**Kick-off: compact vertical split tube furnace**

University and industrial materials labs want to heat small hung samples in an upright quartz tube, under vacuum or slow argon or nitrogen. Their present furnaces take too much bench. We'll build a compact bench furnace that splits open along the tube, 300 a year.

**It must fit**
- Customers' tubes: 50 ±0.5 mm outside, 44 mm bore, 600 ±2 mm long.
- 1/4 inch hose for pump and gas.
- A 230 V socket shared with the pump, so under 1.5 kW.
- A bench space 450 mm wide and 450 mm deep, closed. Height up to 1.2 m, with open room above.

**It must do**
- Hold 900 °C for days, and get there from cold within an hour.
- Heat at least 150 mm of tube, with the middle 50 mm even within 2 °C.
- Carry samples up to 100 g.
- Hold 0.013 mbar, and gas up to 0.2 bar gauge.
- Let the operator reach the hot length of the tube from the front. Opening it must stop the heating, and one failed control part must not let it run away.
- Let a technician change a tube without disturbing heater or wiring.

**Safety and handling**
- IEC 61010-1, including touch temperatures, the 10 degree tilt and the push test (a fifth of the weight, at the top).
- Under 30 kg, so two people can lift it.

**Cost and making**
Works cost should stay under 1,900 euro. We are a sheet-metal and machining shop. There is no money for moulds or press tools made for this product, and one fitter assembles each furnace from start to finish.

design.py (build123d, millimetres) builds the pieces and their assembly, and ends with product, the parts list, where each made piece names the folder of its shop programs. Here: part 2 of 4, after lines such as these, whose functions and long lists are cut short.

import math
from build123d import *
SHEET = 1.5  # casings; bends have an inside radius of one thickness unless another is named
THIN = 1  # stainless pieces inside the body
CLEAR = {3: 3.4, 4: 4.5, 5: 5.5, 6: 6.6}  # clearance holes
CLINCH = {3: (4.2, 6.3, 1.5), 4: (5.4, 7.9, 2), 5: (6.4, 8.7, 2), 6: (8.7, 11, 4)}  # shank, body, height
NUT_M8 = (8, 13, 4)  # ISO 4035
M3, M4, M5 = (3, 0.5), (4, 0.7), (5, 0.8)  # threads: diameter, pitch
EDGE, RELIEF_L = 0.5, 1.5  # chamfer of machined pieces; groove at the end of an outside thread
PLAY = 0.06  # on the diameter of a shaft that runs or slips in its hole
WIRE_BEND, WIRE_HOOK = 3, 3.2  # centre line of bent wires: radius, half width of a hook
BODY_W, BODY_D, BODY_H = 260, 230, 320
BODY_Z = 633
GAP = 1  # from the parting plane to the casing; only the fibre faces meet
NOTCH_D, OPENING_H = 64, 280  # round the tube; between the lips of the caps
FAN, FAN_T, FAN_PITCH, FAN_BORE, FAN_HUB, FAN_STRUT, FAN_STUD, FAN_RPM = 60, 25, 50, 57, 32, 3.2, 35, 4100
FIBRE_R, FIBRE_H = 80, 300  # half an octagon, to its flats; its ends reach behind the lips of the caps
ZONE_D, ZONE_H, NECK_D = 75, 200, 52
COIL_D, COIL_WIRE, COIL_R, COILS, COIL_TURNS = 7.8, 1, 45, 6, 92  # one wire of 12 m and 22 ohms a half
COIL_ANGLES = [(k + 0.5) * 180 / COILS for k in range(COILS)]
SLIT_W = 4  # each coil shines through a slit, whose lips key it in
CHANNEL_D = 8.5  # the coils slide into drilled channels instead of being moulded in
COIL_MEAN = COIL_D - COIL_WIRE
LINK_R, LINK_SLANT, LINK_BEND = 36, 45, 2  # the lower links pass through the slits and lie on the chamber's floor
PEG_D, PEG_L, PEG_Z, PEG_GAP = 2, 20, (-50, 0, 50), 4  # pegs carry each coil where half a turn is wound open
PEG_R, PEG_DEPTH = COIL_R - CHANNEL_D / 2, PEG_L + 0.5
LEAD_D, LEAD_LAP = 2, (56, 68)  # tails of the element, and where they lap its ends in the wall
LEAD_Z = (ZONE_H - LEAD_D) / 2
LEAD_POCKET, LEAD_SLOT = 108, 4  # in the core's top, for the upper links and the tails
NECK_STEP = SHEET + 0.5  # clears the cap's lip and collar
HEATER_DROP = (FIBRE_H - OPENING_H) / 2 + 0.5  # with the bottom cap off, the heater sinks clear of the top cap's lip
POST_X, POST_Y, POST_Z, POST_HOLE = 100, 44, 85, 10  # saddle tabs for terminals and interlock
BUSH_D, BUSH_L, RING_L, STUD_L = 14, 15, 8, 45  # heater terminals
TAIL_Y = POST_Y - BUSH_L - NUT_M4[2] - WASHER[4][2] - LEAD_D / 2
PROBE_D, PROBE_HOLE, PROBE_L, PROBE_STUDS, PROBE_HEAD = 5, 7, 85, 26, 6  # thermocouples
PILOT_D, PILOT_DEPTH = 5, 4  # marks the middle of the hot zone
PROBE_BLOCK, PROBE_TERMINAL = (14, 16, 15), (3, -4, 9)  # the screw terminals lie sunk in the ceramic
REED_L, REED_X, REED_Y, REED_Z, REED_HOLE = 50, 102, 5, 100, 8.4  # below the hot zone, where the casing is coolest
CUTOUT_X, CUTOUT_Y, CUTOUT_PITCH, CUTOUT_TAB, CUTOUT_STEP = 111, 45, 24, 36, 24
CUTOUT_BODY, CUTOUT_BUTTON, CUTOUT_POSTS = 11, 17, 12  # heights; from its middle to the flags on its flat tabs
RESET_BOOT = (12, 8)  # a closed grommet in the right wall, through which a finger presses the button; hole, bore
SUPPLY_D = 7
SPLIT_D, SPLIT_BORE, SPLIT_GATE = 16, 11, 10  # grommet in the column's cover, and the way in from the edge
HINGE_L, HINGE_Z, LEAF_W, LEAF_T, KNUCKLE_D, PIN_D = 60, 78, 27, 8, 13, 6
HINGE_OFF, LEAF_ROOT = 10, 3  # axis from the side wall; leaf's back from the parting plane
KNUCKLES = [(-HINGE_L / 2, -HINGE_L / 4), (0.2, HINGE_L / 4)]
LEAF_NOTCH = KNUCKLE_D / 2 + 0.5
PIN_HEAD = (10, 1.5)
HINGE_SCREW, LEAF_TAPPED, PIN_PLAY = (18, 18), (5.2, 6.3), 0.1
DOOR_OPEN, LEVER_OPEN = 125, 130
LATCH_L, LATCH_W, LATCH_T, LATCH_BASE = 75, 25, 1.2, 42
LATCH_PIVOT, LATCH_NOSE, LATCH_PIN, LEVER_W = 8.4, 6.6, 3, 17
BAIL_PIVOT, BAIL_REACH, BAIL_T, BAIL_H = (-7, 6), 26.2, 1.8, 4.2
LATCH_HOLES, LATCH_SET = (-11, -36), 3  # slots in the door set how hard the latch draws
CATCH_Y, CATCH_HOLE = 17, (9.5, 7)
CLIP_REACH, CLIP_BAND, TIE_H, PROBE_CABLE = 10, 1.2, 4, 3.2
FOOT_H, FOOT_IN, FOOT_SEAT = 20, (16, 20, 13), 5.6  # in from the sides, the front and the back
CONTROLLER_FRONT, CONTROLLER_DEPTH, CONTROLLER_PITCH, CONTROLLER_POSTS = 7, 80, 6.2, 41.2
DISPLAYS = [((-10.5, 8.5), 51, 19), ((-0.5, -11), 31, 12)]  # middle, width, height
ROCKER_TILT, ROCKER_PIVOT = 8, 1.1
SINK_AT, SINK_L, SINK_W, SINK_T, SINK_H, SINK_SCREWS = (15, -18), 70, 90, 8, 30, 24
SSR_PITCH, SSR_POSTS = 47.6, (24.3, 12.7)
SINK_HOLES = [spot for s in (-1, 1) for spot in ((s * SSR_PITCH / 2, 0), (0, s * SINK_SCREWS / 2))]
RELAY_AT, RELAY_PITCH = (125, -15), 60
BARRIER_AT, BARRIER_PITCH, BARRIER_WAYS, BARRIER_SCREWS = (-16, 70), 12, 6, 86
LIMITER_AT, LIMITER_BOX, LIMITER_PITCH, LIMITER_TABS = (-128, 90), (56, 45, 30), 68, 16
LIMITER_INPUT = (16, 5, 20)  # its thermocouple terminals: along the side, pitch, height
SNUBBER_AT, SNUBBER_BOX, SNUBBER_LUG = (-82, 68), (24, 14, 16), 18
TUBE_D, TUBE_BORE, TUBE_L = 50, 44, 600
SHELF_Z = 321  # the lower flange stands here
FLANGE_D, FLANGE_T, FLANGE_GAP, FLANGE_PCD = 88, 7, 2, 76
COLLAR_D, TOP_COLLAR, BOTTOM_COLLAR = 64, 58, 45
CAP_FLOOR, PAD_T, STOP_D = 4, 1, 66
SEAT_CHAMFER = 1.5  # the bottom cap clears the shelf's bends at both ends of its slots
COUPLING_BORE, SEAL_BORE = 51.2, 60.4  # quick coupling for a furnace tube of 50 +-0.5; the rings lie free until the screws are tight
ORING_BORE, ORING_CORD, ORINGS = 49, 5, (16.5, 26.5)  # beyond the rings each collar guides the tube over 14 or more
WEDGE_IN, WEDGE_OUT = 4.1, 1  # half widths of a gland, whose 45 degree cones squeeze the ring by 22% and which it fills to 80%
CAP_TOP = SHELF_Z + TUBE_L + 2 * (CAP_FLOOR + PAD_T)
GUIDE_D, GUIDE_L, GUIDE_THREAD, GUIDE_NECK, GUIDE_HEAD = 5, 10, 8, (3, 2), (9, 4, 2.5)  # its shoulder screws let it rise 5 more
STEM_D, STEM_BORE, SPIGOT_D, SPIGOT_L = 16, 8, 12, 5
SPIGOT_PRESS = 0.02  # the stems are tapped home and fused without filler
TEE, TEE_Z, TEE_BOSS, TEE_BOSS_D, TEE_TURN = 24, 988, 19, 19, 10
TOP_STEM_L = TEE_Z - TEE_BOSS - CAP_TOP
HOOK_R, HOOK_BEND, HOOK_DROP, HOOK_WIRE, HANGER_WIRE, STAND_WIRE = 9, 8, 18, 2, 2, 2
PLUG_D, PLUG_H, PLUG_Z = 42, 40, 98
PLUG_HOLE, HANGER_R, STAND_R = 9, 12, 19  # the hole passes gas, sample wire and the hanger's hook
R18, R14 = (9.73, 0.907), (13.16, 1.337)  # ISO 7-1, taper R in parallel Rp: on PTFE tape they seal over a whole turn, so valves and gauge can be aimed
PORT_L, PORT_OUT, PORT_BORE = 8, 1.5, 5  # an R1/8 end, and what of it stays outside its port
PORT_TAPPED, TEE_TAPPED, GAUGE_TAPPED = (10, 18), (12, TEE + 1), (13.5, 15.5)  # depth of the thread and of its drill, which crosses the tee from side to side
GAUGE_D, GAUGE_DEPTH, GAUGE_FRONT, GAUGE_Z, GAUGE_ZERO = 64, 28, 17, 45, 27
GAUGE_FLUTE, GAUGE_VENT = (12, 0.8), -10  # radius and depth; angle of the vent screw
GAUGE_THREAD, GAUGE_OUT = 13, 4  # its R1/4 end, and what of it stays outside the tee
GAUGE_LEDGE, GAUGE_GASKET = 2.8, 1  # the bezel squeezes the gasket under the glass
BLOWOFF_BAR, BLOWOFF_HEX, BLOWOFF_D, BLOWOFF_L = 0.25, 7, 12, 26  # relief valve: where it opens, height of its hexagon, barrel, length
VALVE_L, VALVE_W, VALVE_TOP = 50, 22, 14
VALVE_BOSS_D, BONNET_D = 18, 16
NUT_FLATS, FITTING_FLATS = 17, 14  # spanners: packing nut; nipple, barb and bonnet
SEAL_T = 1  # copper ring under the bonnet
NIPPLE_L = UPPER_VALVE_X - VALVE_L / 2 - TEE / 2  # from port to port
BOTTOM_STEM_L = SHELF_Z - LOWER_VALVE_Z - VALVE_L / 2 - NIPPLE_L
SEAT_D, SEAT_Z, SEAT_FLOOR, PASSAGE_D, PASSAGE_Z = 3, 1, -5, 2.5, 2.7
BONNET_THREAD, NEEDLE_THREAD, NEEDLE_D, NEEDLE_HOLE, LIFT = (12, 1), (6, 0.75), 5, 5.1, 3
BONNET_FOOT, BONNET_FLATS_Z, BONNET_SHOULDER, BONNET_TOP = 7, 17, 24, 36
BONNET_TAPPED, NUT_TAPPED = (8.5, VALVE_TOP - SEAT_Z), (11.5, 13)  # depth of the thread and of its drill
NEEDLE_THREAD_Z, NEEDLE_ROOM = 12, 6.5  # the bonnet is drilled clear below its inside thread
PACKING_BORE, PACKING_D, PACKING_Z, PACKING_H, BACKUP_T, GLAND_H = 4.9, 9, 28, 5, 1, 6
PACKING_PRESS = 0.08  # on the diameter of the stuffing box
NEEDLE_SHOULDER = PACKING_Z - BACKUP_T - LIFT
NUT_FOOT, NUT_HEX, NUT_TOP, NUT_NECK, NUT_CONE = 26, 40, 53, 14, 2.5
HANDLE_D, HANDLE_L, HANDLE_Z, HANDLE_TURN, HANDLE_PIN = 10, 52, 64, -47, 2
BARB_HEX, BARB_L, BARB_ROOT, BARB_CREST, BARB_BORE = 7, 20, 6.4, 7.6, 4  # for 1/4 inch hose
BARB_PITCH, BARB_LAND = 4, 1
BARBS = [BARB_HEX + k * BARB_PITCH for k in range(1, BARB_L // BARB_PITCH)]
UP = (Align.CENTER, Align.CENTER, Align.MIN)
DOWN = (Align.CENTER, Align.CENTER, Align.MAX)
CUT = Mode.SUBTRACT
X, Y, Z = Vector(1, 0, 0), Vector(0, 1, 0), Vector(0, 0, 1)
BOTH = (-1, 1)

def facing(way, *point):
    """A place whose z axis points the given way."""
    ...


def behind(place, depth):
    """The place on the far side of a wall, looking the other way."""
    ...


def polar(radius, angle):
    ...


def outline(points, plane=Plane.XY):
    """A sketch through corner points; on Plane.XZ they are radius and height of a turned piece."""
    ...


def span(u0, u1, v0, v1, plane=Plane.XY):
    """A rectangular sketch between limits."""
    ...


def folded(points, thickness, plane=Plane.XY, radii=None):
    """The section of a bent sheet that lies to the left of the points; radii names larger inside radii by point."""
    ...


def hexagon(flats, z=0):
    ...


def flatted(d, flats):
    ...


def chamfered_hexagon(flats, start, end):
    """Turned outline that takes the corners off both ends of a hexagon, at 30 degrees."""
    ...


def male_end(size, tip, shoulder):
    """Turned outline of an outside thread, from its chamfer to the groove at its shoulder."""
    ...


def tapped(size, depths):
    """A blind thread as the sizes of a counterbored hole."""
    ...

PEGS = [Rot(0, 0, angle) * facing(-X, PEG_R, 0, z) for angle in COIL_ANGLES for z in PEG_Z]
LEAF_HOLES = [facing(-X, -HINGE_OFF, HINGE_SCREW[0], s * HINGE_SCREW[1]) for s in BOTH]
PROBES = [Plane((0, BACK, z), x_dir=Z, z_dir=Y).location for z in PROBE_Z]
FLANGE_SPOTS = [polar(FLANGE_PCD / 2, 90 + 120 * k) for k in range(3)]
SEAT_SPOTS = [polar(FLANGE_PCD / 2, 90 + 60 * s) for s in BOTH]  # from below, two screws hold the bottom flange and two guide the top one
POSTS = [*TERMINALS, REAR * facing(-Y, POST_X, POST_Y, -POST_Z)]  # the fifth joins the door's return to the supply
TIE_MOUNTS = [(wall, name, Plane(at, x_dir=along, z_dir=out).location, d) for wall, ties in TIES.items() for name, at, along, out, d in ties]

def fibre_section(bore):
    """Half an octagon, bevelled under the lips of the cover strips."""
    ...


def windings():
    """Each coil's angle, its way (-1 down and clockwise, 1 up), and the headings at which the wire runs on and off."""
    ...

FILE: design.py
def wire_runs():
    """Corners of the element's plain stretches: from the right tail, from coil to coil, and to the left tail."""
    ends = [Vector(polar(COIL_R, angle)) + Vector(polar(COIL_MEAN / 2, course - 90 * way)) + s * way * LEAD_Z * Z
            for angle, way, *courses in windings() for s, course in zip(BOTH, courses)]
    beside, mouth = TAIL_Y - (LEAD_D + COIL_WIRE) / 2, COIL_R - COIL_MEAN / 2 / math.sin(math.radians(LINK_SLANT))
    left, right = [[p, Vector(p.X, beside, LEAD_Z), Vector(s * LEAD_LAP[1], beside, LEAD_Z)] for s, p in zip(BOTH, (ends[-1], ends[0]))]
    slits = [[Vector(*polar(r, angle), -LEAD_Z) for r in (mouth, LINK_R)] for angle in COIL_ANGLES]
    links = [[ends[2 * k + 1], *([] if k % 2 else slits[k] + slits[k + 1][::-1]), ends[2 * k + 2]] for k in range(COILS - 1)]
    return [right[::-1], *links, left]


def tail_way():
    """From the lap on the element's end to a hook round the terminal stud."""
    near, far, under = POST_X - WIRE_HOOK, POST_X + WIRE_HOOK, POST_Z - WIRE_HOOK
    return [(x, 0, z) for x, z in ((LEAD_LAP[0], LEAD_Z), (near, LEAD_Z), (near, under), (far, under), (far, POST_Z + 5))]


def make_ring(bore, outside, height):
    with BuildPart() as ring:
        Cylinder(outside / 2, height, align=UP)
        Hole(bore / 2)
    return ring.part


def make_bent_wire(points, d, radius=WIRE_BEND):
    with BuildPart() as wire:
        with BuildLine():
            path = FilletPolyline(*points, radius=radius)
        with BuildSketch(Plane(origin=path @ 0, z_dir=path % 0)):
            Circle(d / 2)
        sweep(path=path)
    return wire.part


def make_heating_coil():
    """One wire, wound down and up in six coils; each is drawn as the room that its turns fill."""
    straight = [run for run in wire_runs() if len(run) == 2]
    with BuildPart() as element:
        with BuildSketch():
            with PolarLocations(COIL_R, COILS, COIL_ANGLES[0], 180):
                Circle((COIL_D + PLAY) / 2)
                Circle((COIL_MEAN - COIL_WIRE - PLAY) / 2, mode=CUT)
        extrude(amount=LEAD_Z + (COIL_WIRE + PLAY) / 2, both=True)
        with Locations(*PEGS):
            Hole((PEG_D + PLAY) / 2, PEG_L)
        with BuildSketch(*[Plane(start, z_dir=stop - start) for start, stop in straight]):
            Circle(COIL_WIRE / 2)
        extrude(amount=(straight[0][1] - straight[0][0]).length)
        add([make_bent_wire(run, COIL_WIRE, LINK_BEND) for run in wire_runs() if len(run) > 2])
    return element.part


def make_element_tail():
    return make_bent_wire(tail_way(), LEAD_D)


def make_door_core():
    """The chamber's wall; the element slides in from above. It is cut from a fibre block instead of vacuum-formed"""
    with BuildPart() as core:
        with BuildSketch():
            add(fibre_section(ZONE_D))
            with PolarLocations(COIL_R, COILS, COIL_ANGLES[0], 180):
                Circle(CHANNEL_D / 2, mode=CUT)
                Rectangle(COIL_R - LINK_R, SLIT_W, align=(Align.MAX, Align.CENTER), mode=CUT)
        extrude(amount=ZONE_H / 2, both=True)
        with BuildSketch(Plane.XY.offset(ZONE_H / 2)):
            Circle(LEAD_POCKET / 2)
            with Locations((0, TAIL_Y - COIL_WIRE / 2)):
                Rectangle(BODY_W, LEAD_SLOT)
        extrude(amount=-LEAD_D, mode=CUT)
        with Locations(*PEGS):
            Hole(PEG_D / 2, PEG_DEPTH)
        with Locations(facing(-Y, 0, 0, 0)):
            Hole(PILOT_D / 2, ZONE_D / 2 + PILOT_DEPTH)
    return core.part


def make_rear_core():
    with BuildPart() as core:
        add(make_door_core())
        with Locations(*PROBES):
            Hole(PROBE_HOLE / 2, PROBE_L)
    return core.part


def make_neck_block():
    """Shuts an end of the chamber and of its channels, and is stepped to pass behind the cap's lip. A piece of its own"""
    with BuildPart() as block:
        extrude(Plane.XY.offset(ZONE_H / 2) * fibre_section(NECK_D), amount=(FIBRE_H - ZONE_H) / 2)
        with BuildSketch(Plane.XY.offset(OPENING_H / 2)):
            Rectangle(BODY_W, 2 * (GAP + NECK_STEP))
            Circle(NOTCH_D / 2 + NECK_STEP)
        extrude(amount=HEATER_DROP, mode=CUT)
    return block.part


# ---------------------------------------------------------------- tube and flanges


def make_quartz_tube():
    return make_ring(TUBE_BORE, TUBE_D, TUBE_L)


def make_tube_pad():
    return make_ring(TUBE_BORE - 1, TUBE_D + 0.2, PAD_T)


def wedge(ring, way, outside):
    """One cone of the gland round an O-ring, from the bore outward."""
    bore = COUPLING_BORE / 2
    return [(bore, ring + way * WEDGE_IN), (bore + WEDGE_IN - WEDGE_OUT, ring + way * WEDGE_OUT), (outside, ring + way * WEDGE_OUT)]


def make_flange_cap(hole, spots, face_chamfer=EDGE):
    """Its nose presses the rings until its shoulder meets the collar."""
    nose, stop, rim = SEAL_BORE / 2 - 0.1, FLANGE_T + FLANGE_GAP, FLANGE_D / 2
    with BuildPart() as cap:
        inside = [(SPIGOT_D / 2 + EDGE, 0), (SPIGOT_D / 2, EDGE), (SPIGOT_D / 2, CAP_FLOOR), (COUPLING_BORE / 2, CAP_FLOOR), *wedge(ORINGS[0], -1, nose)]
        revolve(outline([*inside, (nose, stop), (STOP_D / 2, stop), (STOP_D / 2, FLANGE_T), (rim, FLANGE_T), (rim, 0)], Plane.XZ))
        face_edge, inner_edge = cap.edges().filter_by(GeomType.CIRCLE).group_by(SortBy.RADIUS)[-1].sort_by(Axis.Z)
        chamfer(face_edge, face_chamfer)
        chamfer(inner_edge, EDGE)
        with Locations(*spots):
            Hole(hole / 2)
    return cap.part


def make_top_cap():
    return make_flange_cap(CLEAR[5], FLANGE_SPOTS)


def make_bottom_cap():
    return make_flange_cap(M5[0], FLANGE_SPOTS + SEAT_SPOTS, SEAT_CHAMFER)


def make_flange_collar(end, hole):
    face, bore, rim = FLANGE_T + FLANGE_GAP, SEAL_BORE / 2, FLANGE_D / 2
    with BuildPart() as collar:
        inside = [(COUPLING_BORE / 2, end), *wedge(ORINGS[1], 1, bore), (bore, face + 1.5), (bore + 0.6, face)]
        revolve(outline([*inside, (rim, face), (rim, face + FLANGE_T), (COLLAR_D / 2, face + FLANGE_T), (COLLAR_D / 2, end)], Plane.XZ))
        circles = collar.edges().filter_by(GeomType.CIRCLE)
        chamfer(circles.group_by(SortBy.RADIUS)[-1] + circles.group_by(Axis.Z)[-1], EDGE)
        with Locations(*FLANGE_SPOTS):
            Hole(hole / 2)
    return collar.part


def make_top_collar():
    with BuildPart() as collar:
        add(make_flange_collar(TOP_COLLAR, M5[0]))
        with Locations(*SEAT_SPOTS):
            Hole(M4[0] / 2)
    return collar.part


def make_bottom_collar():
    return make_flange_collar(BOTTOM_COLLAR, CLEAR[5])


def make_seal_spacer():
    outside = SEAL_BORE / 2 - 0.1
    with BuildPart() as spacer:
        revolve(outline(wedge(ORINGS[0], 1, outside) + wedge(ORINGS[1], -1, outside)[::-1], Plane.XZ))
    return spacer.part


def make_top_stem():
    with BuildPart() as stem:
        Cylinder(STEM_D / 2, TOP_STEM_L, align=DOWN)
        with Locations((0, 0, CAP_FLOOR)):
            Cylinder((SPIGOT_D + SPIGOT_PRESS) / 2, CAP_FLOOR + TOP_STEM_L + SPIGOT_L, align=DOWN)
        ends = stem.edges().group_by(Axis.Z)
        chamfer(ends[0] + ends[-1], EDGE)
        Hole(STEM_BORE / 2)
    return stem.part


def make_bottom_stem():
    """Its port is Rp1/8."""
    with BuildPart() as stem:
        Cylinder(STEM_D / 2, BOTTOM_STEM_L, align=DOWN)
        Cylinder((SPIGOT_D + SPIGOT_PRESS) / 2, CAP_FLOOR, align=UP)
        ends = stem.edges().group_by(Axis.Z)
        chamfer(ends[0] + ends[-1], EDGE)
        Hole(PORT_BORE / 2)
        with Locations(facing(-Z, 0, 0, -BOTTOM_STEM_L)):
            CounterBoreHole(*tapped(R18, PORT_TAPPED))
    return stem.part


def make_tee():
    """Stem below, gauge above (Rp1/4), needle valve and relief valve at the sides (Rp1/8)."""
    with BuildPart() as tee:
        Box(TEE, TEE, TEE)
        chamfer(tee.edges().filter_by(Axis.Z), 2 * EDGE)
        Cylinder(TEE_BOSS_D / 2, 2 * TEE_BOSS)
        Hole(STEM_BORE / 2)
        with Locations(facing(-Z, 0, 0, -TEE_BOSS)):
            CounterSinkHole(SPIGOT_D / 2, SPIGOT_D / 2 + EDGE, SPIGOT_L + EDGE, 90)
        with Locations((0, 0, TEE_BOSS)):
            CounterBoreHole(*tapped(R14, GAUGE_TAPPED))
        with Locations(facing(X, TEE / 2, 0, 0)):
            CounterBoreHole(*tapped(R18, TEE_TAPPED))
        with Locations(facing(-X, -TEE / 2, 0, 0)):
            Hole(R18[0] / 2, PORT_TAPPED[0])
    return tee.part


def hook_way():
    return [(-HOOK_R, 0, 0), (-HOOK_R, 0, HOOK_DROP), (HOOK_R, 0, HOOK_DROP), (HOOK_R, 0, 0)]


def open_square(radius, z):
    return [(*polar(radius, angle), z) for angle in (0, 90, 180, 270)]


def hanger_way():
    """It carries only the upper plug: the sample hangs from the flange's hook on a straight wire of its own."""
    top = CAP_TOP - CAP_FLOOR - HOOK_DROP + (HOOK_WIRE + HANGER_WIRE) / 2 - BODY_Z - PLUG_Z
    seat = -HANGER_WIRE / 2
    way = [(-WIRE_HOOK, top - 8), (-WIRE_HOOK, top), (WIRE_HOOK, top), (WIRE_HOOK, top - 12), (0, top - 20), (0, seat)]
    return [(0, y, z) for y, z in way] + open_square(HANGER_R, seat)


def stand_way():
    """An open square at each end: it stands in the bottom cap and carries the lower plug."""
    low, high = STAND_WIRE / 2, BODY_Z - PLUG_Z - PLUG_H - SHELF_Z - CAP_FLOOR - STAND_WIRE / 2
    return [*open_square(STAND_R, low)[::-1], (0, 0, low + 15), (0, 0, high), *open_square(STAND_R, high)]


def make_hook():
    return make_bent_wire(hook_way(), HOOK_WIRE, HOOK_BEND)


def make_plug_hanger():
    return make_bent_wire(hanger_way(), HANGER_WIRE)


def make_plug_stand():
    return make_bent_wire(stand_way(), STAND_WIRE)


def make_tube_plug():
    with BuildPart() as plug:
        Cylinder(PLUG_D / 2, PLUG_H, align=UP)
        chamfer(plug.edges().filter_by(GeomType.CIRCLE), 2 * EDGE)
        Hole(PLUG_HOLE / 2)
    return plug.part


# ---------------------------------------------------------------- needle valves


def make_valve_body():
    """The inlet leads under the seat, the outlet leaves above it. Both ports are Rp1/8."""
    with BuildPart() as body:
        Box(VALVE_W, VALVE_W, VALVE_W)
        Cylinder(VALVE_BOSS_D / 2, VALVE_L, rotation=(0, 90, 0))
        Cylinder(BONNET_D / 2, VALVE_TOP, align=UP)
        with Locations((0, 0, VALVE_TOP)):
            CounterBoreHole(*tapped(BONNET_THREAD, BONNET_TAPPED))
            Hole(SEAT_D / 2, VALVE_TOP - SEAT_FLOOR)
        for s in BOTH:
            with Locations(facing(s * X, s * VALVE_L / 2, 0, 0)):
                CounterBoreHole(*tapped(R18, PORT_TAPPED))
            with Locations(facing(s * X, s * VALVE_L / 2, 0, s * PASSAGE_Z)):
                Hole(PASSAGE_D / 2, VALVE_L / 2)
    return body.part


def make_valve_bonnet():
    seat, r = VALVE_TOP + SEAL_T, BONNET_D / 2
    with BuildPart() as bonnet:
        foot, top = male_end(BONNET_THREAD, BONNET_FOOT, seat), male_end(BONNET_THREAD, BONNET_TOP, BONNET_SHOULDER)
        revolve(outline([(0, BONNET_FOOT), *foot, (r, seat), (r, BONNET_SHOULDER), *top[::-1], (0, BONNET_TOP)], Plane.XZ))
        with BuildSketch(Plane.XY.offset(BONNET_FLATS_Z)):  # spanner flats
            with GridLocations(0, FITTING_FLATS + r, 1, 2):
                Rectangle(BONNET_D, r)
        extrude(amount=BONNET_SHOULDER - BONNET_FLATS_Z, mode=CUT)
        with Locations((0, 0, BONNET_TOP)):
            CounterBoreHole(NEEDLE_THREAD[0] / 2, PACKING_D / 2, BONNET_TOP - PACKING_Z + BACKUP_T)
        with Locations(facing(-Z, 0, 0, BONNET_FOOT)):
            Hole(NEEDLE_ROOM / 2, NEEDLE_THREAD_Z - BONNET_FOOT)
    return bonnet.part


def make_valve_needle():
    """Shut, its cone lies in the seat; open, its thread's shoulder meets the backup washer."""
    r, thread, end = (NEEDLE_D - PLAY) / 2, NEEDLE_THREAD[0] / 2, HANDLE_Z + 4
    cone = [(SEAT_D / 2 + rise / 4, SEAT_Z + rise) for rise in (-2, 3)]
    nose = cone[1][0]
    with BuildPart() as needle:
        screw = [(nose, NEEDLE_THREAD_Z), (thread, NEEDLE_THREAD_Z + thread - nose), (thread, NEEDLE_SHOULDER)]
        stem = [(r, NEEDLE_SHOULDER), (r, end - EDGE), (r - EDGE, end), (0, end)]
        revolve(outline([(0, cone[0][1]), *cone, *screw, *stem], Plane.XZ))
        with Locations(facing(Y, 0, 0, HANDLE_Z)):
            Hole(HANDLE_PIN / 2)
    return needle.part


def make_backup_washer():
    return make_ring(NEEDLE_HOLE, PACKING_D - 0.1, BACKUP_T)


def make_valve_packing():
    return make_ring(PACKING_BORE, PACKING_D + PACKING_PRESS, PACKING_H)


def make_valve_gland():
    return make_ring(NEEDLE_HOLE, PACKING_D - 0.1, GLAND_H)


def make_packing_nut():
    r = NUT_NECK / 2
    with BuildPart() as nut:
        extrude(hexagon(NUT_FLATS, NUT_FOOT), amount=NUT_TOP - NUT_FOOT)
        neck = [(r, NUT_HEX), (r, NUT_TOP - NUT_CONE), (r - NUT_CONE, NUT_TOP), (0, NUT_TOP)]
        revolve(outline([(0, NUT_FOOT), *chamfered_hexagon(NUT_FLATS, NUT_FOOT, NUT_HEX), *neck], Plane.XZ), mode=Mode.INTERSECT)
        with Locations((0, 0, NUT_TOP)):
            Hole(NEEDLE_HOLE / 2)
        with Locations(facing(-Z, 0, 0, NUT_FOOT)):
            CounterBoreHole(*tapped(BONNET_THREAD, NUT_TAPPED))
    return nut.part


def make_valve_handle():
    with BuildPart() as handle:
        Cylinder(HANDLE_D / 2, HANDLE_L, rotation=(0, 90, 0))
        chamfer(handle.edges().filter_by(GeomType.CIRCLE), 1)
        Hole(NEEDLE_D / 2)
        with Locations(facing(Y, 0, 0, 0)):
            Hole(HANDLE_PIN / 2)
    return handle.part


# ---------------------------------------------------------------- bought units


def make_gauge_stem():
    with BuildPart() as stem:
        Box(14, 14, GAUGE_Z, align=UP)
        with Locations(facing(Y, 0, 0, GAUGE_Z)):
            Hole(GAUGE_D / 2 - 1.5)
        Cylinder(R14[0] / 2, GAUGE_THREAD, align=DOWN)
        Hole(1.5, GAUGE_THREAD)
    return stem.part


def make_gauge_case():
    r = GAUGE_D / 2
    with BuildPart() as case:
        back = [(0, -GAUGE_DEPTH), (r - 3, -GAUGE_DEPTH), (r - 1.5, 1.5 - GAUGE_DEPTH), (r - 1.5, -10)]
        bezel = [(r, -10), (r, -1.5), (r - 1.5, 0), (r - 3, 0), (r - 3, -0.5), (r - 2, -0.5), (r - 2, -GAUGE_LEDGE), (r - 3, -GAUGE_LEDGE)]
        revolve(outline([*back, *bezel, (r - 3, -6), (0, -6)], Plane.XZ))
        with BuildSketch():  # finger flutes of the bezel
            with PolarLocations(r + GAUGE_FLUTE[0] - GAUGE_FLUTE[1], 12, 15):
                Circle(GAUGE_FLUTE[0])
        extrude(amount=-7, mode=CUT)
        with Locations(Rot(0, 0, GAUGE_VENT) * facing(X, r - 2, 0, -20)):  # case vent screw
            Cylinder(2, 6, align=UP)
            with Locations((0, 0, 6)):
                Cylinder(3.5, 4, align=UP)
        with Locations((0, 0, -6)):
            Cylinder(0.75, 3, align=UP)  # the pointer's arbor
    return case.part


def make_gauge_dial():
    with BuildPart() as dial:
        with BuildSketch(Plane.XY.offset(-6)):
            Circle(GAUGE_D / 2 - 3.1)
            Circle(2, mode=CUT)
            with PolarLocations(25.5, 51, -45, 270, endpoint=True):
                Rectangle(2, 0.3, mode=CUT)
            with PolarLocations(24.5, 6, -45, 270, endpoint=True):
                Rectangle(4, 0.8, mode=CUT)
        extrude(amount=0.5)
    return dial.part


def make_gauge_window():
    with BuildPart() as window:
        with Locations((0, 0, -0.5)):
            Cylinder(GAUGE_D / 2 - 2, 1.5, align=DOWN)
    return window.part


def make_gauge_pointer():
    with BuildPart() as pointer:
        with BuildSketch(Plane.XY.offset(-4.5)):
            Polygon((-1.5, -9), (1.5, -9), (0.3, 23), (-0.3, 23), align=None)
            with Locations((0, 0), (0, -9)):
                Circle(2.6)
            Circle(0.8, mode=CUT)
        extrude(amount=1)
    return pointer.part


def make_controller_case():
    with BuildPart() as case:
        Box(96, 48, CONTROLLER_FRONT, align=UP)
        chamfer(case.edges().group_by(Axis.Z)[-1], 1.5)
        Box(91.4, 44.4, CONTROLLER_DEPTH, align=DOWN)
        with BuildSketch(Plane.XY.offset(CONTROLLER_FRONT)):
            for middle, width, height in DISPLAYS:
                with Locations(middle):
                    Rectangle(width, height)
            with Locations(*[(-41, 12.5 - 9.5 * k) for k in range(4)], (-30, -16)):
                Circle(1.5)  # status lamps
        extrude(amount=-1, mode=CUT)
        with BuildSketch(Plane.XY.offset(CONTROLLER_FRONT)):
            with Locations((36.5, 12.5), (36.5, 0), (36.5, -12.5), (23.5, -12.5)):
                SlotOverall(10, 7.5)  # keys
        extrude(amount=0.8)
        with BuildSketch(Plane.XY.offset(-CONTROLLER_DEPTH)):
            with GridLocations(2 * CONTROLLER_POSTS, CONTROLLER_PITCH, 2, 6):
                Circle(2.5)  # screw terminals
        extrude(amount=-2)
    return case.part


def make_controller_display():
    with BuildPart() as display:
        for middle, width, height in DISPLAYS:
            with Locations((*middle, CONTROLLER_FRONT - 1)):
                Box(width, height, 0.6, align=UP)
    return display.part


def make_controller_digits():
    with BuildPart() as digits:
        with BuildSketch(Plane.XY.offset(CONTROLLER_FRONT - 0.4)):
            for middle, width, height in DISPLAYS:
                tall, wide, bar = 0.7 * height, width / 8, height / 12
                with Locations(middle), GridLocations(0.23 * width, 0, 4, 1):
                    with GridLocations(0, tall / 2, 1, 3):
                        Rectangle(wide - bar - 0.4, bar)
                    with GridLocations(wide, tall / 2, 2, 2):
                        Rectangle(bar, tall / 2 - 0.4)
        extrude(amount=0.2)
    return digits.part


def make_controller_clamp():
    with BuildPart() as clamp:
        with BuildSketch(Plane.XY.offset(-SHEET)):
            Rectangle(96, 49)
            Rectangle(91.4, 44.4, mode=CUT)
        extrude(amount=-10)
    return clamp.part


def make_lamp_body():
    with BuildPart() as body:
        Cylinder(22 / 2, 3, align=UP)
        chamfer(body.edges().group_by(Axis.Z)[-1], 1)
        Cylinder(16 / 2, 24, align=DOWN)
        with Locations((0, 0, -24)), GridLocations(8, 0, 2, 1):
            Box(0.8, 4.8, 8, align=DOWN)
    return body.part


def make_lamp_lens():
    with BuildPart() as lens:
        with Locations((0, 0, 3)):
            Cylinder(17 / 2, 3, align=UP)
        fillet(lens.edges().group_by(Axis.Z)[-1], 2.5)
    return lens.part


def make_rocker_housing():
    with BuildPart() as housing:
        Box(31, 25, 2 * ROCKER_PIVOT, align=UP)
        chamfer(housing.edges().group_by(Axis.Z)[-1], 0.5)
        Box(28.2, 21.7, 17, align=DOWN)
        for s in BOTH:  # snap wedges
            extrude(outline([(s * 14, -SHEET), (s * 14.8, -SHEET), (s * 14, -11)], Plane.XZ), amount=5, both=True)
        with Locations((0, 0, -5.5)):
            Box(24.2, 18.3, 10, align=UP, mode=CUT)
        with Locations(facing(Y, 0, 0, ROCKER_PIVOT)):
            Hole(0.65, 10.6)
        with Locations((0, 0, -17)), GridLocations(10, 11, 2, 2):
            Box(0.8, 6.3, 9, align=DOWN)
    return housing.part


def make_rocker():
    with BuildPart() as rocker:
        with BuildSketch(Plane.XZ):
            Circle(11.9)
            Polygon((0, 2), (-12, 3.7), (-12, -2), (12, -2), (12, 3.7), align=None, mode=Mode.INTERSECT)
        extrude(amount=9, both=True)
        Cylinder(0.6, 21, rotation=(90, 0, 0))
    return rocker.part


def make_inlet():
    with BuildPart() as inlet:
        Box(31, 36, 3, align=UP)
        Box(27.2, 31.7, 24, align=DOWN)
        fillet(inlet.edges().filter_by(Axis.Z), 2)
        for s in BOTH:  # snap wedges
            extrude(outline([(s * 13.3, -SHEET), (s * 14.4, -SHEET), (s * 13.3, -9)], Plane.XZ), amount=4, both=True)
        mouth = [(-12.3, -3.3), (12.3, -3.3), (12.3, 8.3), (7.3, 13.3), (-7.3, 13.3), (-12.3, 8.3)]
        extrude(outline(mouth, Plane.XY.offset(3)), amount=-16.5, mode=CUT)
        with Locations((-7, 3, -14), (7, 3, -14), (0, 7, -14)):
            Box(2, 4, 15.5, align=UP)
            Box(0.8, 6.3, 18, align=DOWN)
        with BuildSketch(Plane.XY.offset(3)):  # fuse drawer
            with Locations((0, -10.2)):
                Rectangle(24, 8)
                Rectangle(23, 7, mode=CUT)
        extrude(amount=-1.5, mode=CUT)
    return inlet.part


def make_solid_state_relay():
    with BuildPart() as relay:
        Box(60, 45, 23, align=UP)
        fillet(relay.edges().filter_by(Axis.Z), 2)
        with Locations((0, 0, 3)), GridLocations(SSR_PITCH + 10, 0, 2, 1):
            Box(20, 10, 20, align=UP, mode=CUT)
        with Locations((0, 0, 15)), GridLocations(2 * SSR_POSTS[0], 2 * SSR_POSTS[1], 2, 2):
            Box(12, 11, 8, align=UP, mode=CUT)
            Cylinder(3.5, 3, align=UP)  # terminal screws
        with GridLocations(SSR_PITCH, 0, 2, 1):
            Hole(CLEAR[4] / 2)
    return relay.part


def make_safety_relay():
    with BuildPart() as relay:
        Box(50, 33.5, 36, align=UP)
        Box(RELAY_PITCH + 9, 16, 3, align=UP)
        with GridLocations(RELAY_PITCH, 0, 2, 1):
            Hole(CLEAR[4] / 2)
        with Locations((0, 0, 36)), GridLocations(17, 16, 3, 2):
            Box(0.8, 6.3, 11, align=UP)  # tabs: poles in, poles out, coil
    return relay.part


def make_limiter():
    along, pitch, height = LIMITER_INPUT
    with BuildPart() as limiter:
        Box(*LIMITER_BOX, align=UP)
        Box(LIMITER_PITCH + 9, 16, 3, align=UP)
        with GridLocations(LIMITER_PITCH, 0, 2, 1):
            Hole(CLEAR[4] / 2)
        with Locations((-LIMITER_TABS / 2, 0, LIMITER_BOX[2])), GridLocations(LIMITER_TABS, LIMITER_TABS, 2, 2):
            Box(0.8, 6.3, 11, align=UP)  # tabs: supply, contact
        with Locations(*[facing(-Y, along + s * pitch / 2, -LIMITER_BOX[1] / 2, height) for s in BOTH]):
            Hole(1.5, 4)  # wire entries
    return limiter.part


def make_snubber():
    with BuildPart() as snubber:
        Box(*SNUBBER_BOX, align=UP)
        with Locations((SNUBBER_LUG, 0)):
            Box(SNUBBER_BOX[1], 10, 3, align=UP)
            Hole(CLEAR[4] / 2)
    return snubber.part


def make_terminal_strip():
    with BuildPart() as strip:
        Box(BARRIER_SCREWS + 10, 30, 3, align=UP)
        Box(BARRIER_WAYS * BARRIER_PITCH + 2, 30, 18, align=UP)
        with Locations((0, 0, 10)), GridLocations(BARRIER_PITCH, 0, BARRIER_WAYS, 1):
            Box(BARRIER_PITCH - 2, 30, 8, align=UP, mode=CUT)
            with GridLocations(0, 15, 1, 2):
                Cylinder(3.5, 3, align=UP)
        with GridLocations(BARRIER_SCREWS, 0, 2, 1):
            Hole(CLEAR[4] / 2)
    return strip.part


def make_thermocouple():
    x, y, z = PROBE_TERMINAL
    with BuildPart() as probe:
        with BuildSketch():
            SlotOverall(PROBE_STUDS + 10, 20)
            with GridLocations(PROBE_STUDS, 0, 2, 1):
                Circle(CLEAR[3] / 2, mode=CUT)
        extrude(amount=PROBE_HEAD)
        Box(*PROBE_BLOCK, align=UP)
        with Locations(*[facing(-Y, s * x, y, z) for s in BOTH]):  # wire entries
            Cylinder(1.5, PROBE_BLOCK[1] / 2, align=UP, mode=CUT)
        with Locations(*[(s * x, 0, PROBE_BLOCK[2]) for s in BOTH]):  # wells of the screws
            Hole(2, 3)
        Cylinder(PROBE_D / 2, PROBE_L, align=DOWN)
        fillet(probe.edges().group_by(Axis.Z)[0], 2)
    return probe.part


def make_cutout():
    with BuildPart() as cutout:
        with BuildSketch():
            SlotOverall(CUTOUT_PITCH + 8, 9)
            Circle(20 / 2)
            with GridLocations(CUTOUT_PITCH, 0, 2, 1):
                Circle(CLEAR[3] / 2, mode=CUT)
        extrude(amount=THIN)
        Cylinder(15 / 2, CUTOUT_BODY, align=UP)
        Cylinder(4 / 2, CUTOUT_BUTTON, align=UP)  # reset button
        with Locations((0, 0, CUTOUT_BODY)), GridLocations(0, 2 * CUTOUT_POSTS - 4, 1, 2):
            Box(6.3, 12, 0.8, align=UP)
    return cutout.part

def make_fan_frame():
    """Air flows toward -z."""
    flange = 4
    with BuildPart() as frame:
        with BuildSketch(Plane.XY, Plane.XY.offset(FAN_T - flange)):
            RectangleRounded(FAN, FAN, 3.5)
        extrude(amount=flange)
        with GridLocations(FAN_PITCH, FAN_PITCH, 2, 2):
            Cylinder(3.5, FAN_T, align=UP)
            Hole(4.3 / 2)
        Cylinder(FAN / 2 - 0.2, FAN_T, align=UP)
        Hole(FAN_BORE / 2)
        with BuildSketch():  # the motor's base on three struts
            Circle(FAN_HUB / 2)
            with PolarLocations(FAN_BORE / 4, 3, -90):
                Rectangle(FAN_BORE / 2 + 1, 5)
        extrude(amount=FAN_STRUT)
    return frame.part


def make_fan_rotor():
    low, high, tip = FAN_STRUT + 0.4, FAN_T - 1, FAN_BORE / 2 - 1
    with BuildPart() as rotor:
        with Locations((0, 0, (low + high) / 2)):
            Cylinder(FAN_HUB / 2, high - low)
            with PolarLocations((FAN_HUB + FAN_BORE) / 4, 5):
                Box(FAN_BORE - FAN_HUB, 0.65 * FAN_HUB, 1.2, rotation=(35, 0, 0))
            Cylinder(tip, high - low, mode=Mode.INTERSECT)
    return rotor.part


def make_barrel():
    """Threaded case of the reed switch and of its magnet."""
    with BuildPart() as barrel:
        Cylinder(NUT_M8[0] / 2, REED_L, align=DOWN)
        chamfer(barrel.edges().filter_by(GeomType.CIRCLE), 0.6)
    return barrel.part


def make_heat_sink():
    """The relay sits between two banks of fins."""
    fin, pitch = 2, 9.5
    with BuildPart() as sink:
        with BuildSketch(Plane.YZ) as section:
            Rectangle(SINK_W, SINK_T, align=UP[1:])
            with GridLocations(SINK_W - fin - 2 * pitch, 0, 2, 1), GridLocations(pitch, 0, 3, 1):
                Rectangle(fin, SINK_H, align=UP[1:])
            fillet(section.vertices(), 0.8)
        extrude(amount=SINK_L / 2, both=True)
        with Locations(*SINK_HOLES):
            Hole(M4[0] / 2)
    return sink.part


def make_terminal_bush():
    with BuildPart() as bush:
        Cylinder(BUSH_D / 2, BUSH_L, align=UP)
        chamfer(bush.edges().group_by(Axis.Z)[-1], 1)
        Cylinder(POST_HOLE / 2 - 0.2, SHEET + 3.5, align=DOWN)
        Hole(CLEAR[4] / 2)
    return bush.part


def make_terminal_ring():
    with BuildPart() as ring:
        Cylinder(BUSH_D / 2, RING_L, align=UP)
        chamfer(ring.edges().group_by(Axis.Z)[-1], 1)
        Hole(POST_HOLE / 2, RING_L / 2)
        Hole(CLEAR[4] / 2)
    return ring.part


def make_hinge_leaf():
    """Two knuckles; their heels meet the other leaf's face when the door is fully open."""
    face, r = LEAF_T - HINGE_OFF, KNUCKLE_D / 2
    with BuildPart() as leaf:
        extrude(span(-HINGE_OFF, face, LEAF_NOTCH, LEAF_W), amount=HINGE_L / 2, both=True)
        fillet(leaf.edges().filter_by(Axis.Z).group_by(Axis.Y)[-1].sort_by(Axis.X)[-1], 2)
        with BuildSketch(mode=Mode.PRIVATE) as knuckle:
            Circle(r)
            Polygon((0, 0), (0, r), (face, r), (face, r + 2), (-HINGE_OFF, r + 2), (-HINGE_OFF, LEAF_ROOT), polar(r, 210), align=None)
            fillet(knuckle.vertices().sort_by_distance((face, r))[0], 1)
            with Locations(Rot(0, 0, DOOR_OPEN)):
                Polygon((face, 0), (face, -r - 2), (0, -r - 2), polar(r, -50), align=None)  # heel
        for start, end in KNUCKLES:
            extrude(Plane.XY.offset(start) * knuckle.sketch, amount=end - start)
        Hole(PIN_D / 2)
        with Locations(*LEAF_HOLES):
            CounterBoreHole(*tapped(M4, LEAF_TAPPED))
    return leaf.part


def make_hinge_pin():
    """It drops in by hand and hangs by its head."""
    with BuildPart() as pin:
        Cylinder((PIN_D - PIN_PLAY) / 2, HINGE_L, align=DOWN)
        Cylinder(PIN_HEAD[0] / 2, PIN_HEAD[1], align=UP)
        ends = pin.edges().group_by(Axis.Z)
        chamfer(ends[0] + ends[-1], EDGE)
    return pin.part


def make_nipple():
    """R1/8 at both ends; the threads are drawn without their taper"""
    shoulder = NIPPLE_L / 2 - PORT_OUT
    with BuildPart() as nipple:
        extrude(hexagon(FITTING_FLATS), amount=shoulder, both=True)
        revolve(outline([(0, -shoulder), *chamfered_hexagon(FITTING_FLATS, -shoulder, shoulder), (0, shoulder)], Plane.XZ), mode=Mode.INTERSECT)
        Cylinder(R18[0] / 2, 2 * (shoulder + PORT_L))
        ends = nipple.edges().group_by(Axis.Z)
        chamfer(ends[0] + ends[-1], EDGE)
        Hole(PORT_BORE / 2)
    return nipple.part


def make_hose_barb():
    tip, root = BARB_HEX + BARB_L, BARB_ROOT / 2
    teeth = [corner for z in BARBS for corner in ((root, z - BARB_LAND), (root, z), (BARB_CREST / 2, z))]
    with BuildPart() as barb:
        extrude(hexagon(FITTING_FLATS), amount=tip)
        head = [*chamfered_hexagon(FITTING_FLATS, 0, BARB_HEX), (root, BARB_HEX)]
        revolve(outline([(0, 0), *head, *teeth[1:], (root - 0.2, tip), (0, tip)], Plane.XZ), mode=Mode.INTERSECT)
        Cylinder(R18[0] / 2, PORT_L, align=DOWN)
        chamfer(barb.edges().group_by(Axis.Z)[0], EDGE)
        Hole(BARB_BORE / 2)
    return barb.part


def make_relief_valve():
    """Drawn shut: its poppet parts the inlet from the open end."""
    r = BLOWOFF_D / 2
    with BuildPart() as valve:
        extrude(hexagon(FITTING_FLATS), amount=BLOWOFF_L)
        head = [*chamfered_hexagon(FITTING_FLATS, 0, BLOWOFF_HEX), (r, BLOWOFF_HEX)]
        revolve(outline([(0, 0), *head, (r, BLOWOFF_L), (0, BLOWOFF_L)], Plane.XZ), mode=Mode.INTERSECT)
        Cylinder(R18[0] / 2, PORT_L, align=DOWN)
        chamfer(valve.edges().group_by(Axis.Z)[0], EDGE)
        Hole(PORT_BORE / 2, PORT_L)
        with Locations((0, 0, BLOWOFF_L)):
            Hole(PORT_BORE / 2, BLOWOFF_L / 2)
    return valve.part


def make_latch_base():
    """The back of the open lever stops on the shoulders of its ears."""
    wide, ear = LEVER_W - 2 * LATCH_T - 0.3, LATCH_NOSE - LATCH_T - 0.3
    shoulder = LATCH_PIVOT + ear / math.tan(math.radians(LEVER_OPEN))
    with BuildPart() as base:
        with BuildSketch(Plane.XZ):
            with Locations((0, LATCH_PIVOT)):
                Circle(ear)
            Polygon((-ear, 0), (ear, 0), (ear, shoulder), (0, LATCH_PIVOT), (-ear, LATCH_PIVOT), align=None)
        extrude(amount=wide / 2, both=True)
        Box(LATCH_W, wide - 2 * LATCH_T, LATCH_L, mode=CUT)
        extrude(span(-LATCH_BASE, ear, -wide / 2, wide / 2), amount=LATCH_T)
        with Locations(*[(x, 0) for x in LATCH_HOLES]):
            Hole(4.3 / 2)
        with Locations(facing(Y, 0, 0, LATCH_PIVOT)):  # rivet
            Cylinder(LATCH_PIN / 2, LEVER_W + 1.4)
            with Locations(*[(0, 0, s * (LEVER_W / 2 + 0.4)) for s in BOTH]):
                Cylinder(0.8 * LATCH_PIN, 0.6)
    return base.part


def make_latch_lever():
    top, tail = LATCH_PIVOT + LATCH_NOSE, BAIL_REACH + BAIL_T - LATCH_L
    with BuildPart() as lever:
        with BuildSketch(Plane.XZ):
            with Locations((0, LATCH_PIVOT)):
                Circle(LATCH_NOSE)
            Polygon((0, top), (0.75 * tail, top), (0.75 * tail, top - 3), (BAIL_PIVOT[0] - 2, 3), (0, top - 2 * LATCH_NOSE), align=None)
        extrude(amount=LEVER_W / 2, both=True)
        hollow = [(tail, 0), (LATCH_L, 0), (LATCH_L, top), (0, top), (0, top - LATCH_T), (tail, top - LATCH_T)]
        extrude(outline(hollow, Plane.XZ), amount=LEVER_W / 2 - LATCH_T, both=True, mode=CUT)
        extrude(folded([(0.7 * tail, top), (0.85 * tail, top), (tail, top + 2 * LATCH_T)], LATCH_T, Plane.XZ), amount=LEVER_W / 2, both=True)
        with Locations(facing(Y, 0, 0, LATCH_PIVOT), facing(Y, BAIL_PIVOT[0], 0, BAIL_PIVOT[1])):
            Hole(LATCH_PIN / 2 + 0.05)
    return lever.part


def make_latch_bail():
    x, z = BAIL_PIVOT
    half, end = LATCH_W / 2, BAIL_REACH + BAIL_T
    with BuildPart() as bail:
        extrude(folded([(x - 2, -half), (end, -half), (end, half), (x - 2, half)], BAIL_T, Plane.XY.offset(z), {1: 3, 2: 3}), amount=BAIL_H / 2, both=True)
        with Locations(*[facing(-s * Y, x, s * half, z) for s in BOTH]):
            Cylinder(LATCH_PIN / 2, half - LEVER_W / 2 + LATCH_T, align=UP)
    return bail.part


def make_catch_plate():
    top = BAIL_PIVOT[1] + BAIL_H / 2 + 1
    with BuildPart() as plate:
        extrude(span(2 * LATCH_T, 15, -LATCH_W / 2, LATCH_W / 2), amount=LATCH_T)
        fillet(plate.edges().filter_by(Axis.Z), 2)
        extrude(folded([(2, top + 3.5), (-LATCH_T, top), (-LATCH_T, 0), (5, 0)], LATCH_T, Plane.XZ), amount=LATCH_W / 4, both=True)
        with Locations(*[(CATCH_HOLE[0], s * CATCH_HOLE[1]) for s in BOTH]):
            Hole(4.3 / 2)
    return plate.part


def make_foot():
    with BuildPart() as foot:
        revolve(outline([(2.65, 0), (12.5, 0), (10.5, FOOT_H - 1), (9.5, FOOT_H), (5.5, FOOT_H), (5.5, FOOT_SEAT), (2.65, FOOT_SEAT)], Plane.XZ))
    return foot.part


def make_strain_relief(hole, flats, cord, head, length):
    r, tail = hole / 2, head - length
    with BuildPart() as bush:
        revolve(outline([(0, 0), (r - 0.1, 0), (r - 0.1, -SHEET), (r + 0.5, -SHEET), (r - 0.9, tail), (0, tail)], Plane.XZ))
        Box(2 * hole, flats - 0.2, 2 * length, mode=Mode.INTERSECT)
        extrude(flatted(hole + 3, flats + 2.4), amount=head)
        fillet(bush.edges().group_by(Axis.Z)[-1], 0.8)
        Hole(cord / 2)
    return bush.part


def make_grommet(hole, bore):
    rim, dome = hole / 2 + 2, 2
    with BuildPart() as grommet:
        back = [(hole / 2, -SHEET), (hole / 2 + 2, -SHEET), (hole / 2 + 1, -SHEET - 2), (bore / 2, -SHEET - 2)]
        revolve(outline([(bore / 2, dome), (rim - dome / 2, dome), (rim, dome / 2), (rim, 0), (hole / 2, 0), *back], Plane.XZ))
    return grommet.part


def make_split_grommet():
    with BuildPart() as grommet:
        add(make_grommet(SPLIT_D, SPLIT_BORE))
        extrude(span(0, SPLIT_D, -0.2, 0.2), amount=SPLIT_D, both=True, mode=CUT)
    return grommet.part


def make_reset_boot():
    with BuildPart() as boot:
        add(make_grommet(*RESET_BOOT))
        Cylinder(RESET_BOOT[1] / 2, 1, align=DOWN)  # diaphragm
    return boot.part


def make_cable_clip():
    """A P-clip, drawn about its screw."""
    bore, band, reach = SUPPLY_D, CLIP_BAND, CLIP_REACH
    with BuildPart() as clip:
        with BuildSketch(Plane.XZ):
            add(span(-5, reach, 0, 2 * band))
            with Locations((reach, bore / 2 + band)):
                Circle(bore / 2 + band)
                Circle(bore / 2, mode=CUT)
        extrude(amount=5, both=True)
        Hole(4.4 / 2)
    return clip.part


def make_tie_mount():
    with BuildPart() as mount:
        extrude(folded([(-12, 0), (-4, 0), (-3, TIE_H - 0.8), (3, TIE_H - 0.8), (4, 0), (12, 0)], 0.8, Plane.XZ), amount=3, both=True)
    return mount.part


# ---------------------------------------------------------------- fasteners


def make_screw(d, length, button=True):
    """ISO 7380 button head or ISO 4762 cap head."""
    head, height, key = {3: (5.7, 1.65, 2), 4: (7.6, 2.2, 2.5), 5: (9.5, 2.75, 3), 6: (10.5, 3.3, 4)}[d] if button else (1.5 * d + 1, d, d - 1)
    crown = [(head / 2, 0.15 * height), (0.45 * head, 0.45 * height), (0.3 * head, height)] if button else [(head / 2, 0.9 * height), (0.45 * head, height)]
    with BuildPart() as screw:
        shank = [(0, -length), (0.38 * d, -length), (d / 2, 0.12 * d - length), (d / 2, 0), (head / 2, 0)]
        revolve(outline([*shank, *crown, (0, height)], Plane.XZ))
        extrude(hexagon(key, height), amount=-0.6 * height, mode=CUT)
    return screw.part


def make_guide_screw():
    """A shoulder screw, drawn from the face that its shoulder seats on."""
    (neck, neck_l), (head, height, key) = GUIDE_NECK, GUIDE_HEAD
    with BuildPart() as screw:
        end = [(0, -GUIDE_THREAD), (M4[0] / 2, -GUIDE_THREAD), (M4[0] / 2, -neck_l), (neck / 2, -neck_l), (neck / 2, 0)]
        shoulder = [(GUIDE_D / 2, 0), (GUIDE_D / 2, GUIDE_L), (head / 2, GUIDE_L), (head / 2, GUIDE_L + height), (0, GUIDE_L + height)]
        revolve(outline(end + shoulder, Plane.XZ))
        ends = screw.edges().filter_by(GeomType.CIRCLE).group_by(Axis.Z)
        chamfer(ends[0] + ends[-1], 0.4)
        extrude(hexagon(key, GUIDE_L + height), amount=-height / 2, mode=CUT)
    return screw.part


def make_nut(d, flats, height):
    with BuildPart() as nut:
        extrude(hexagon(flats), amount=height)
        Hole(d / 2)
    return nut.part


def make_clinch_nut(d):
    shank, body, height = CLINCH[d]
    with BuildPart() as nut:
        Cylinder(body / 2, height, align=UP)
        Cylinder(shank / 2, 0.9, align=DOWN)
        Hole(d / 2)
    return nut.part


def make_rod(d, length, align=UP):
    with BuildPart() as rod:
        Cylinder(d / 2, length, align=align)
    return rod.part


# ---------------------------------------------------------------- product


def copies(name, count, group=0):
    """Names of one group of copies: group 0 is 1 to count, group 1 the next count, and so on."""
    return [f"{name}-{group * count + k + 1}" for k in range(count)]


def put(names, way, travel=40):
    return {"put": [names] if isinstance(names, str) else names, "from": way, "travel": travel}


def via(names, *moves):
    return {"put": [names] if isinstance(names, str) else names, "path": [move for move in moves if move.length > 0.1]}


def point(place, x=0, y=0, z=0):
    return (place * Pos(x, y, z)).position


def heading(place, way=Z):
    return point(place, *way) - point(place)


def thread(male, size, start, end):
    """A planned thread; plain numbers are heights on the piece's z axis."""
    start, end = [p if isinstance(p, (tuple, Vector)) else (0, 0, p) for p in (start, end)]
    return {"male": male, "d": size[0], "pitch": size[1], "from": start, "to": end}


def each(names, other, how):
    return [[name, other, how] for name in names]


def mounts_on(wall):
    return [f"Tie mount-{n}" for n, mount in enumerate(TIE_MOUNTS, 1) if mount[0] == wall]


def half_copies(h):
    """What both halves of the body have: h is 0 for the rear one, 1 for the door."""
    counts = {
        "Saddle": 2, "Ear nut": 4, "Cap plate": 1, "Cap floor": 1, "Cap rim": 2, "Cap lug": 6, "Cap nut": 6, "Cap screw": 6, "Strip nut": 4,
        "Strip screw": 4, "Cover strip": 2, "Inner shell": 1, "Ear screw": 4, "Heating coil": 1, "Element tail": 2, "Neck block": 2, "Coil peg": len(PEGS),
        "Terminal bush": 2, "Terminal ring": 2, "Terminal stud": 2, "Bush nut": 2, "Ring nut": 2, "Lug nut": 2, "Tail washer": 4, "Tail nut": 2,
        "Hinge leaf": 2, "Hinge screw": 4, "Hinge washer": 4, "Barrel nut": 4, "Lead bush": 1, "Cap washer": 6, "Lug washer": 2,
    }
    return [c for name, count in counts.items() for c in copies(name, count, h)] + [f"Earth stud-{h + 2}", f"Earth washer-{h + 2}", *copies("Earth nut", 2, h + 1)]


SHELLS, CORES, BARRELS = ("Rear shell-1", "Door shell-1"), ("Rear core-1", "Door core-1"), (copies("Door reed switch", 2), copies("Door magnet", 2))
COLLARS = ("Cap collar-1", "Cap collar-2", "Window collar-1", "Cap collar-3")
PLATES = ("Cap plate-1", "Cap floor-1", "Cap plate-2", "Cap floor-2")


def half_joins(h):
    element, tails = f"Heating coil-{h + 1}", copies("Element tail", 2, h)
    joins = each(copies("Saddle", 2, h), SHELLS[h], "weld") + [[f"Earth stud-{h + 2}", f"Saddle-{2 * h + 1}", "press"], [f"Lead bush-{h + 1}", SHELLS[h], "snap"]]
    for e in (2 * h, 2 * h + 1):
        joins += each([f"Cap rim-{e + 1}", COLLARS[e]], PLATES[e], "weld") + each(copies("Strip nut", 2, e), f"Inner shell-{h + 1}", "press")
        joins += each(copies("Cap lug", 3, e), f"Cap rim-{e + 1}", "weld") + each(copies("Ear nut", 2, e), f"Saddle-{e + 1}", "press")
    joins += [[nut, lug, "press"] for nut, lug in zip(copies("Cap nut", 3, 2 * h), copies("Cap lug", 3, 2 * h))]
    joins += each(copies("Cap nut", 3, 2 * h + 1), f"Saddle-{2 * h + 2}", "press")
    joins += each([*tails, *copies("Neck block", 2, h), *copies("Coil peg", len(PEGS), h)], CORES[h], "glue")  # alumina cement, good to 1600 C; the coils stay free to grow
    return joins + each(tails, element, "weld")


def from_inside(names, places, out, lift=15):
    """What is fitted inside a shell comes in through the middle of its open side."""
    return [via(name, lift * heading(place), -point(place, z=lift).X * X, BODY_D * out) for name, place in zip(names, places)]


def terminal_steps(n):
    out, back = heading(POSTS[n - 1]), [behind(POSTS[n - 1], SHEET)] * 3
    steps = [put(f"Terminal bush-{n}", out, 50), *from_inside([f"Terminal ring-{n}"], back, out), put(f"Terminal stud-{n}", out, 70), put(f"Bush nut-{n}", out)]
    return steps + from_inside([f"Ring nut-{n}", f"Lug washer-{n}", f"Lug nut-{n}"], back, out)


def cap_steps(e, way):
    rim = [{"put": [f"Cap rim-{e + 1}"]}, put(copies("Cap lug", 3, e), -way)] + [put(copies("Cap nut", 3, e), way)] * (way == Z)
    cap = [{"put": [PLATES[e]]}, put(COLLARS[e], way), {"group": f"rim {e + 1}", "steps": rim}, put(f"@rim {e + 1}", -way, 50)]
    return [{"group": f"cap {e + 1}", "steps": cap}, put(f"@cap {e + 1}", way)]
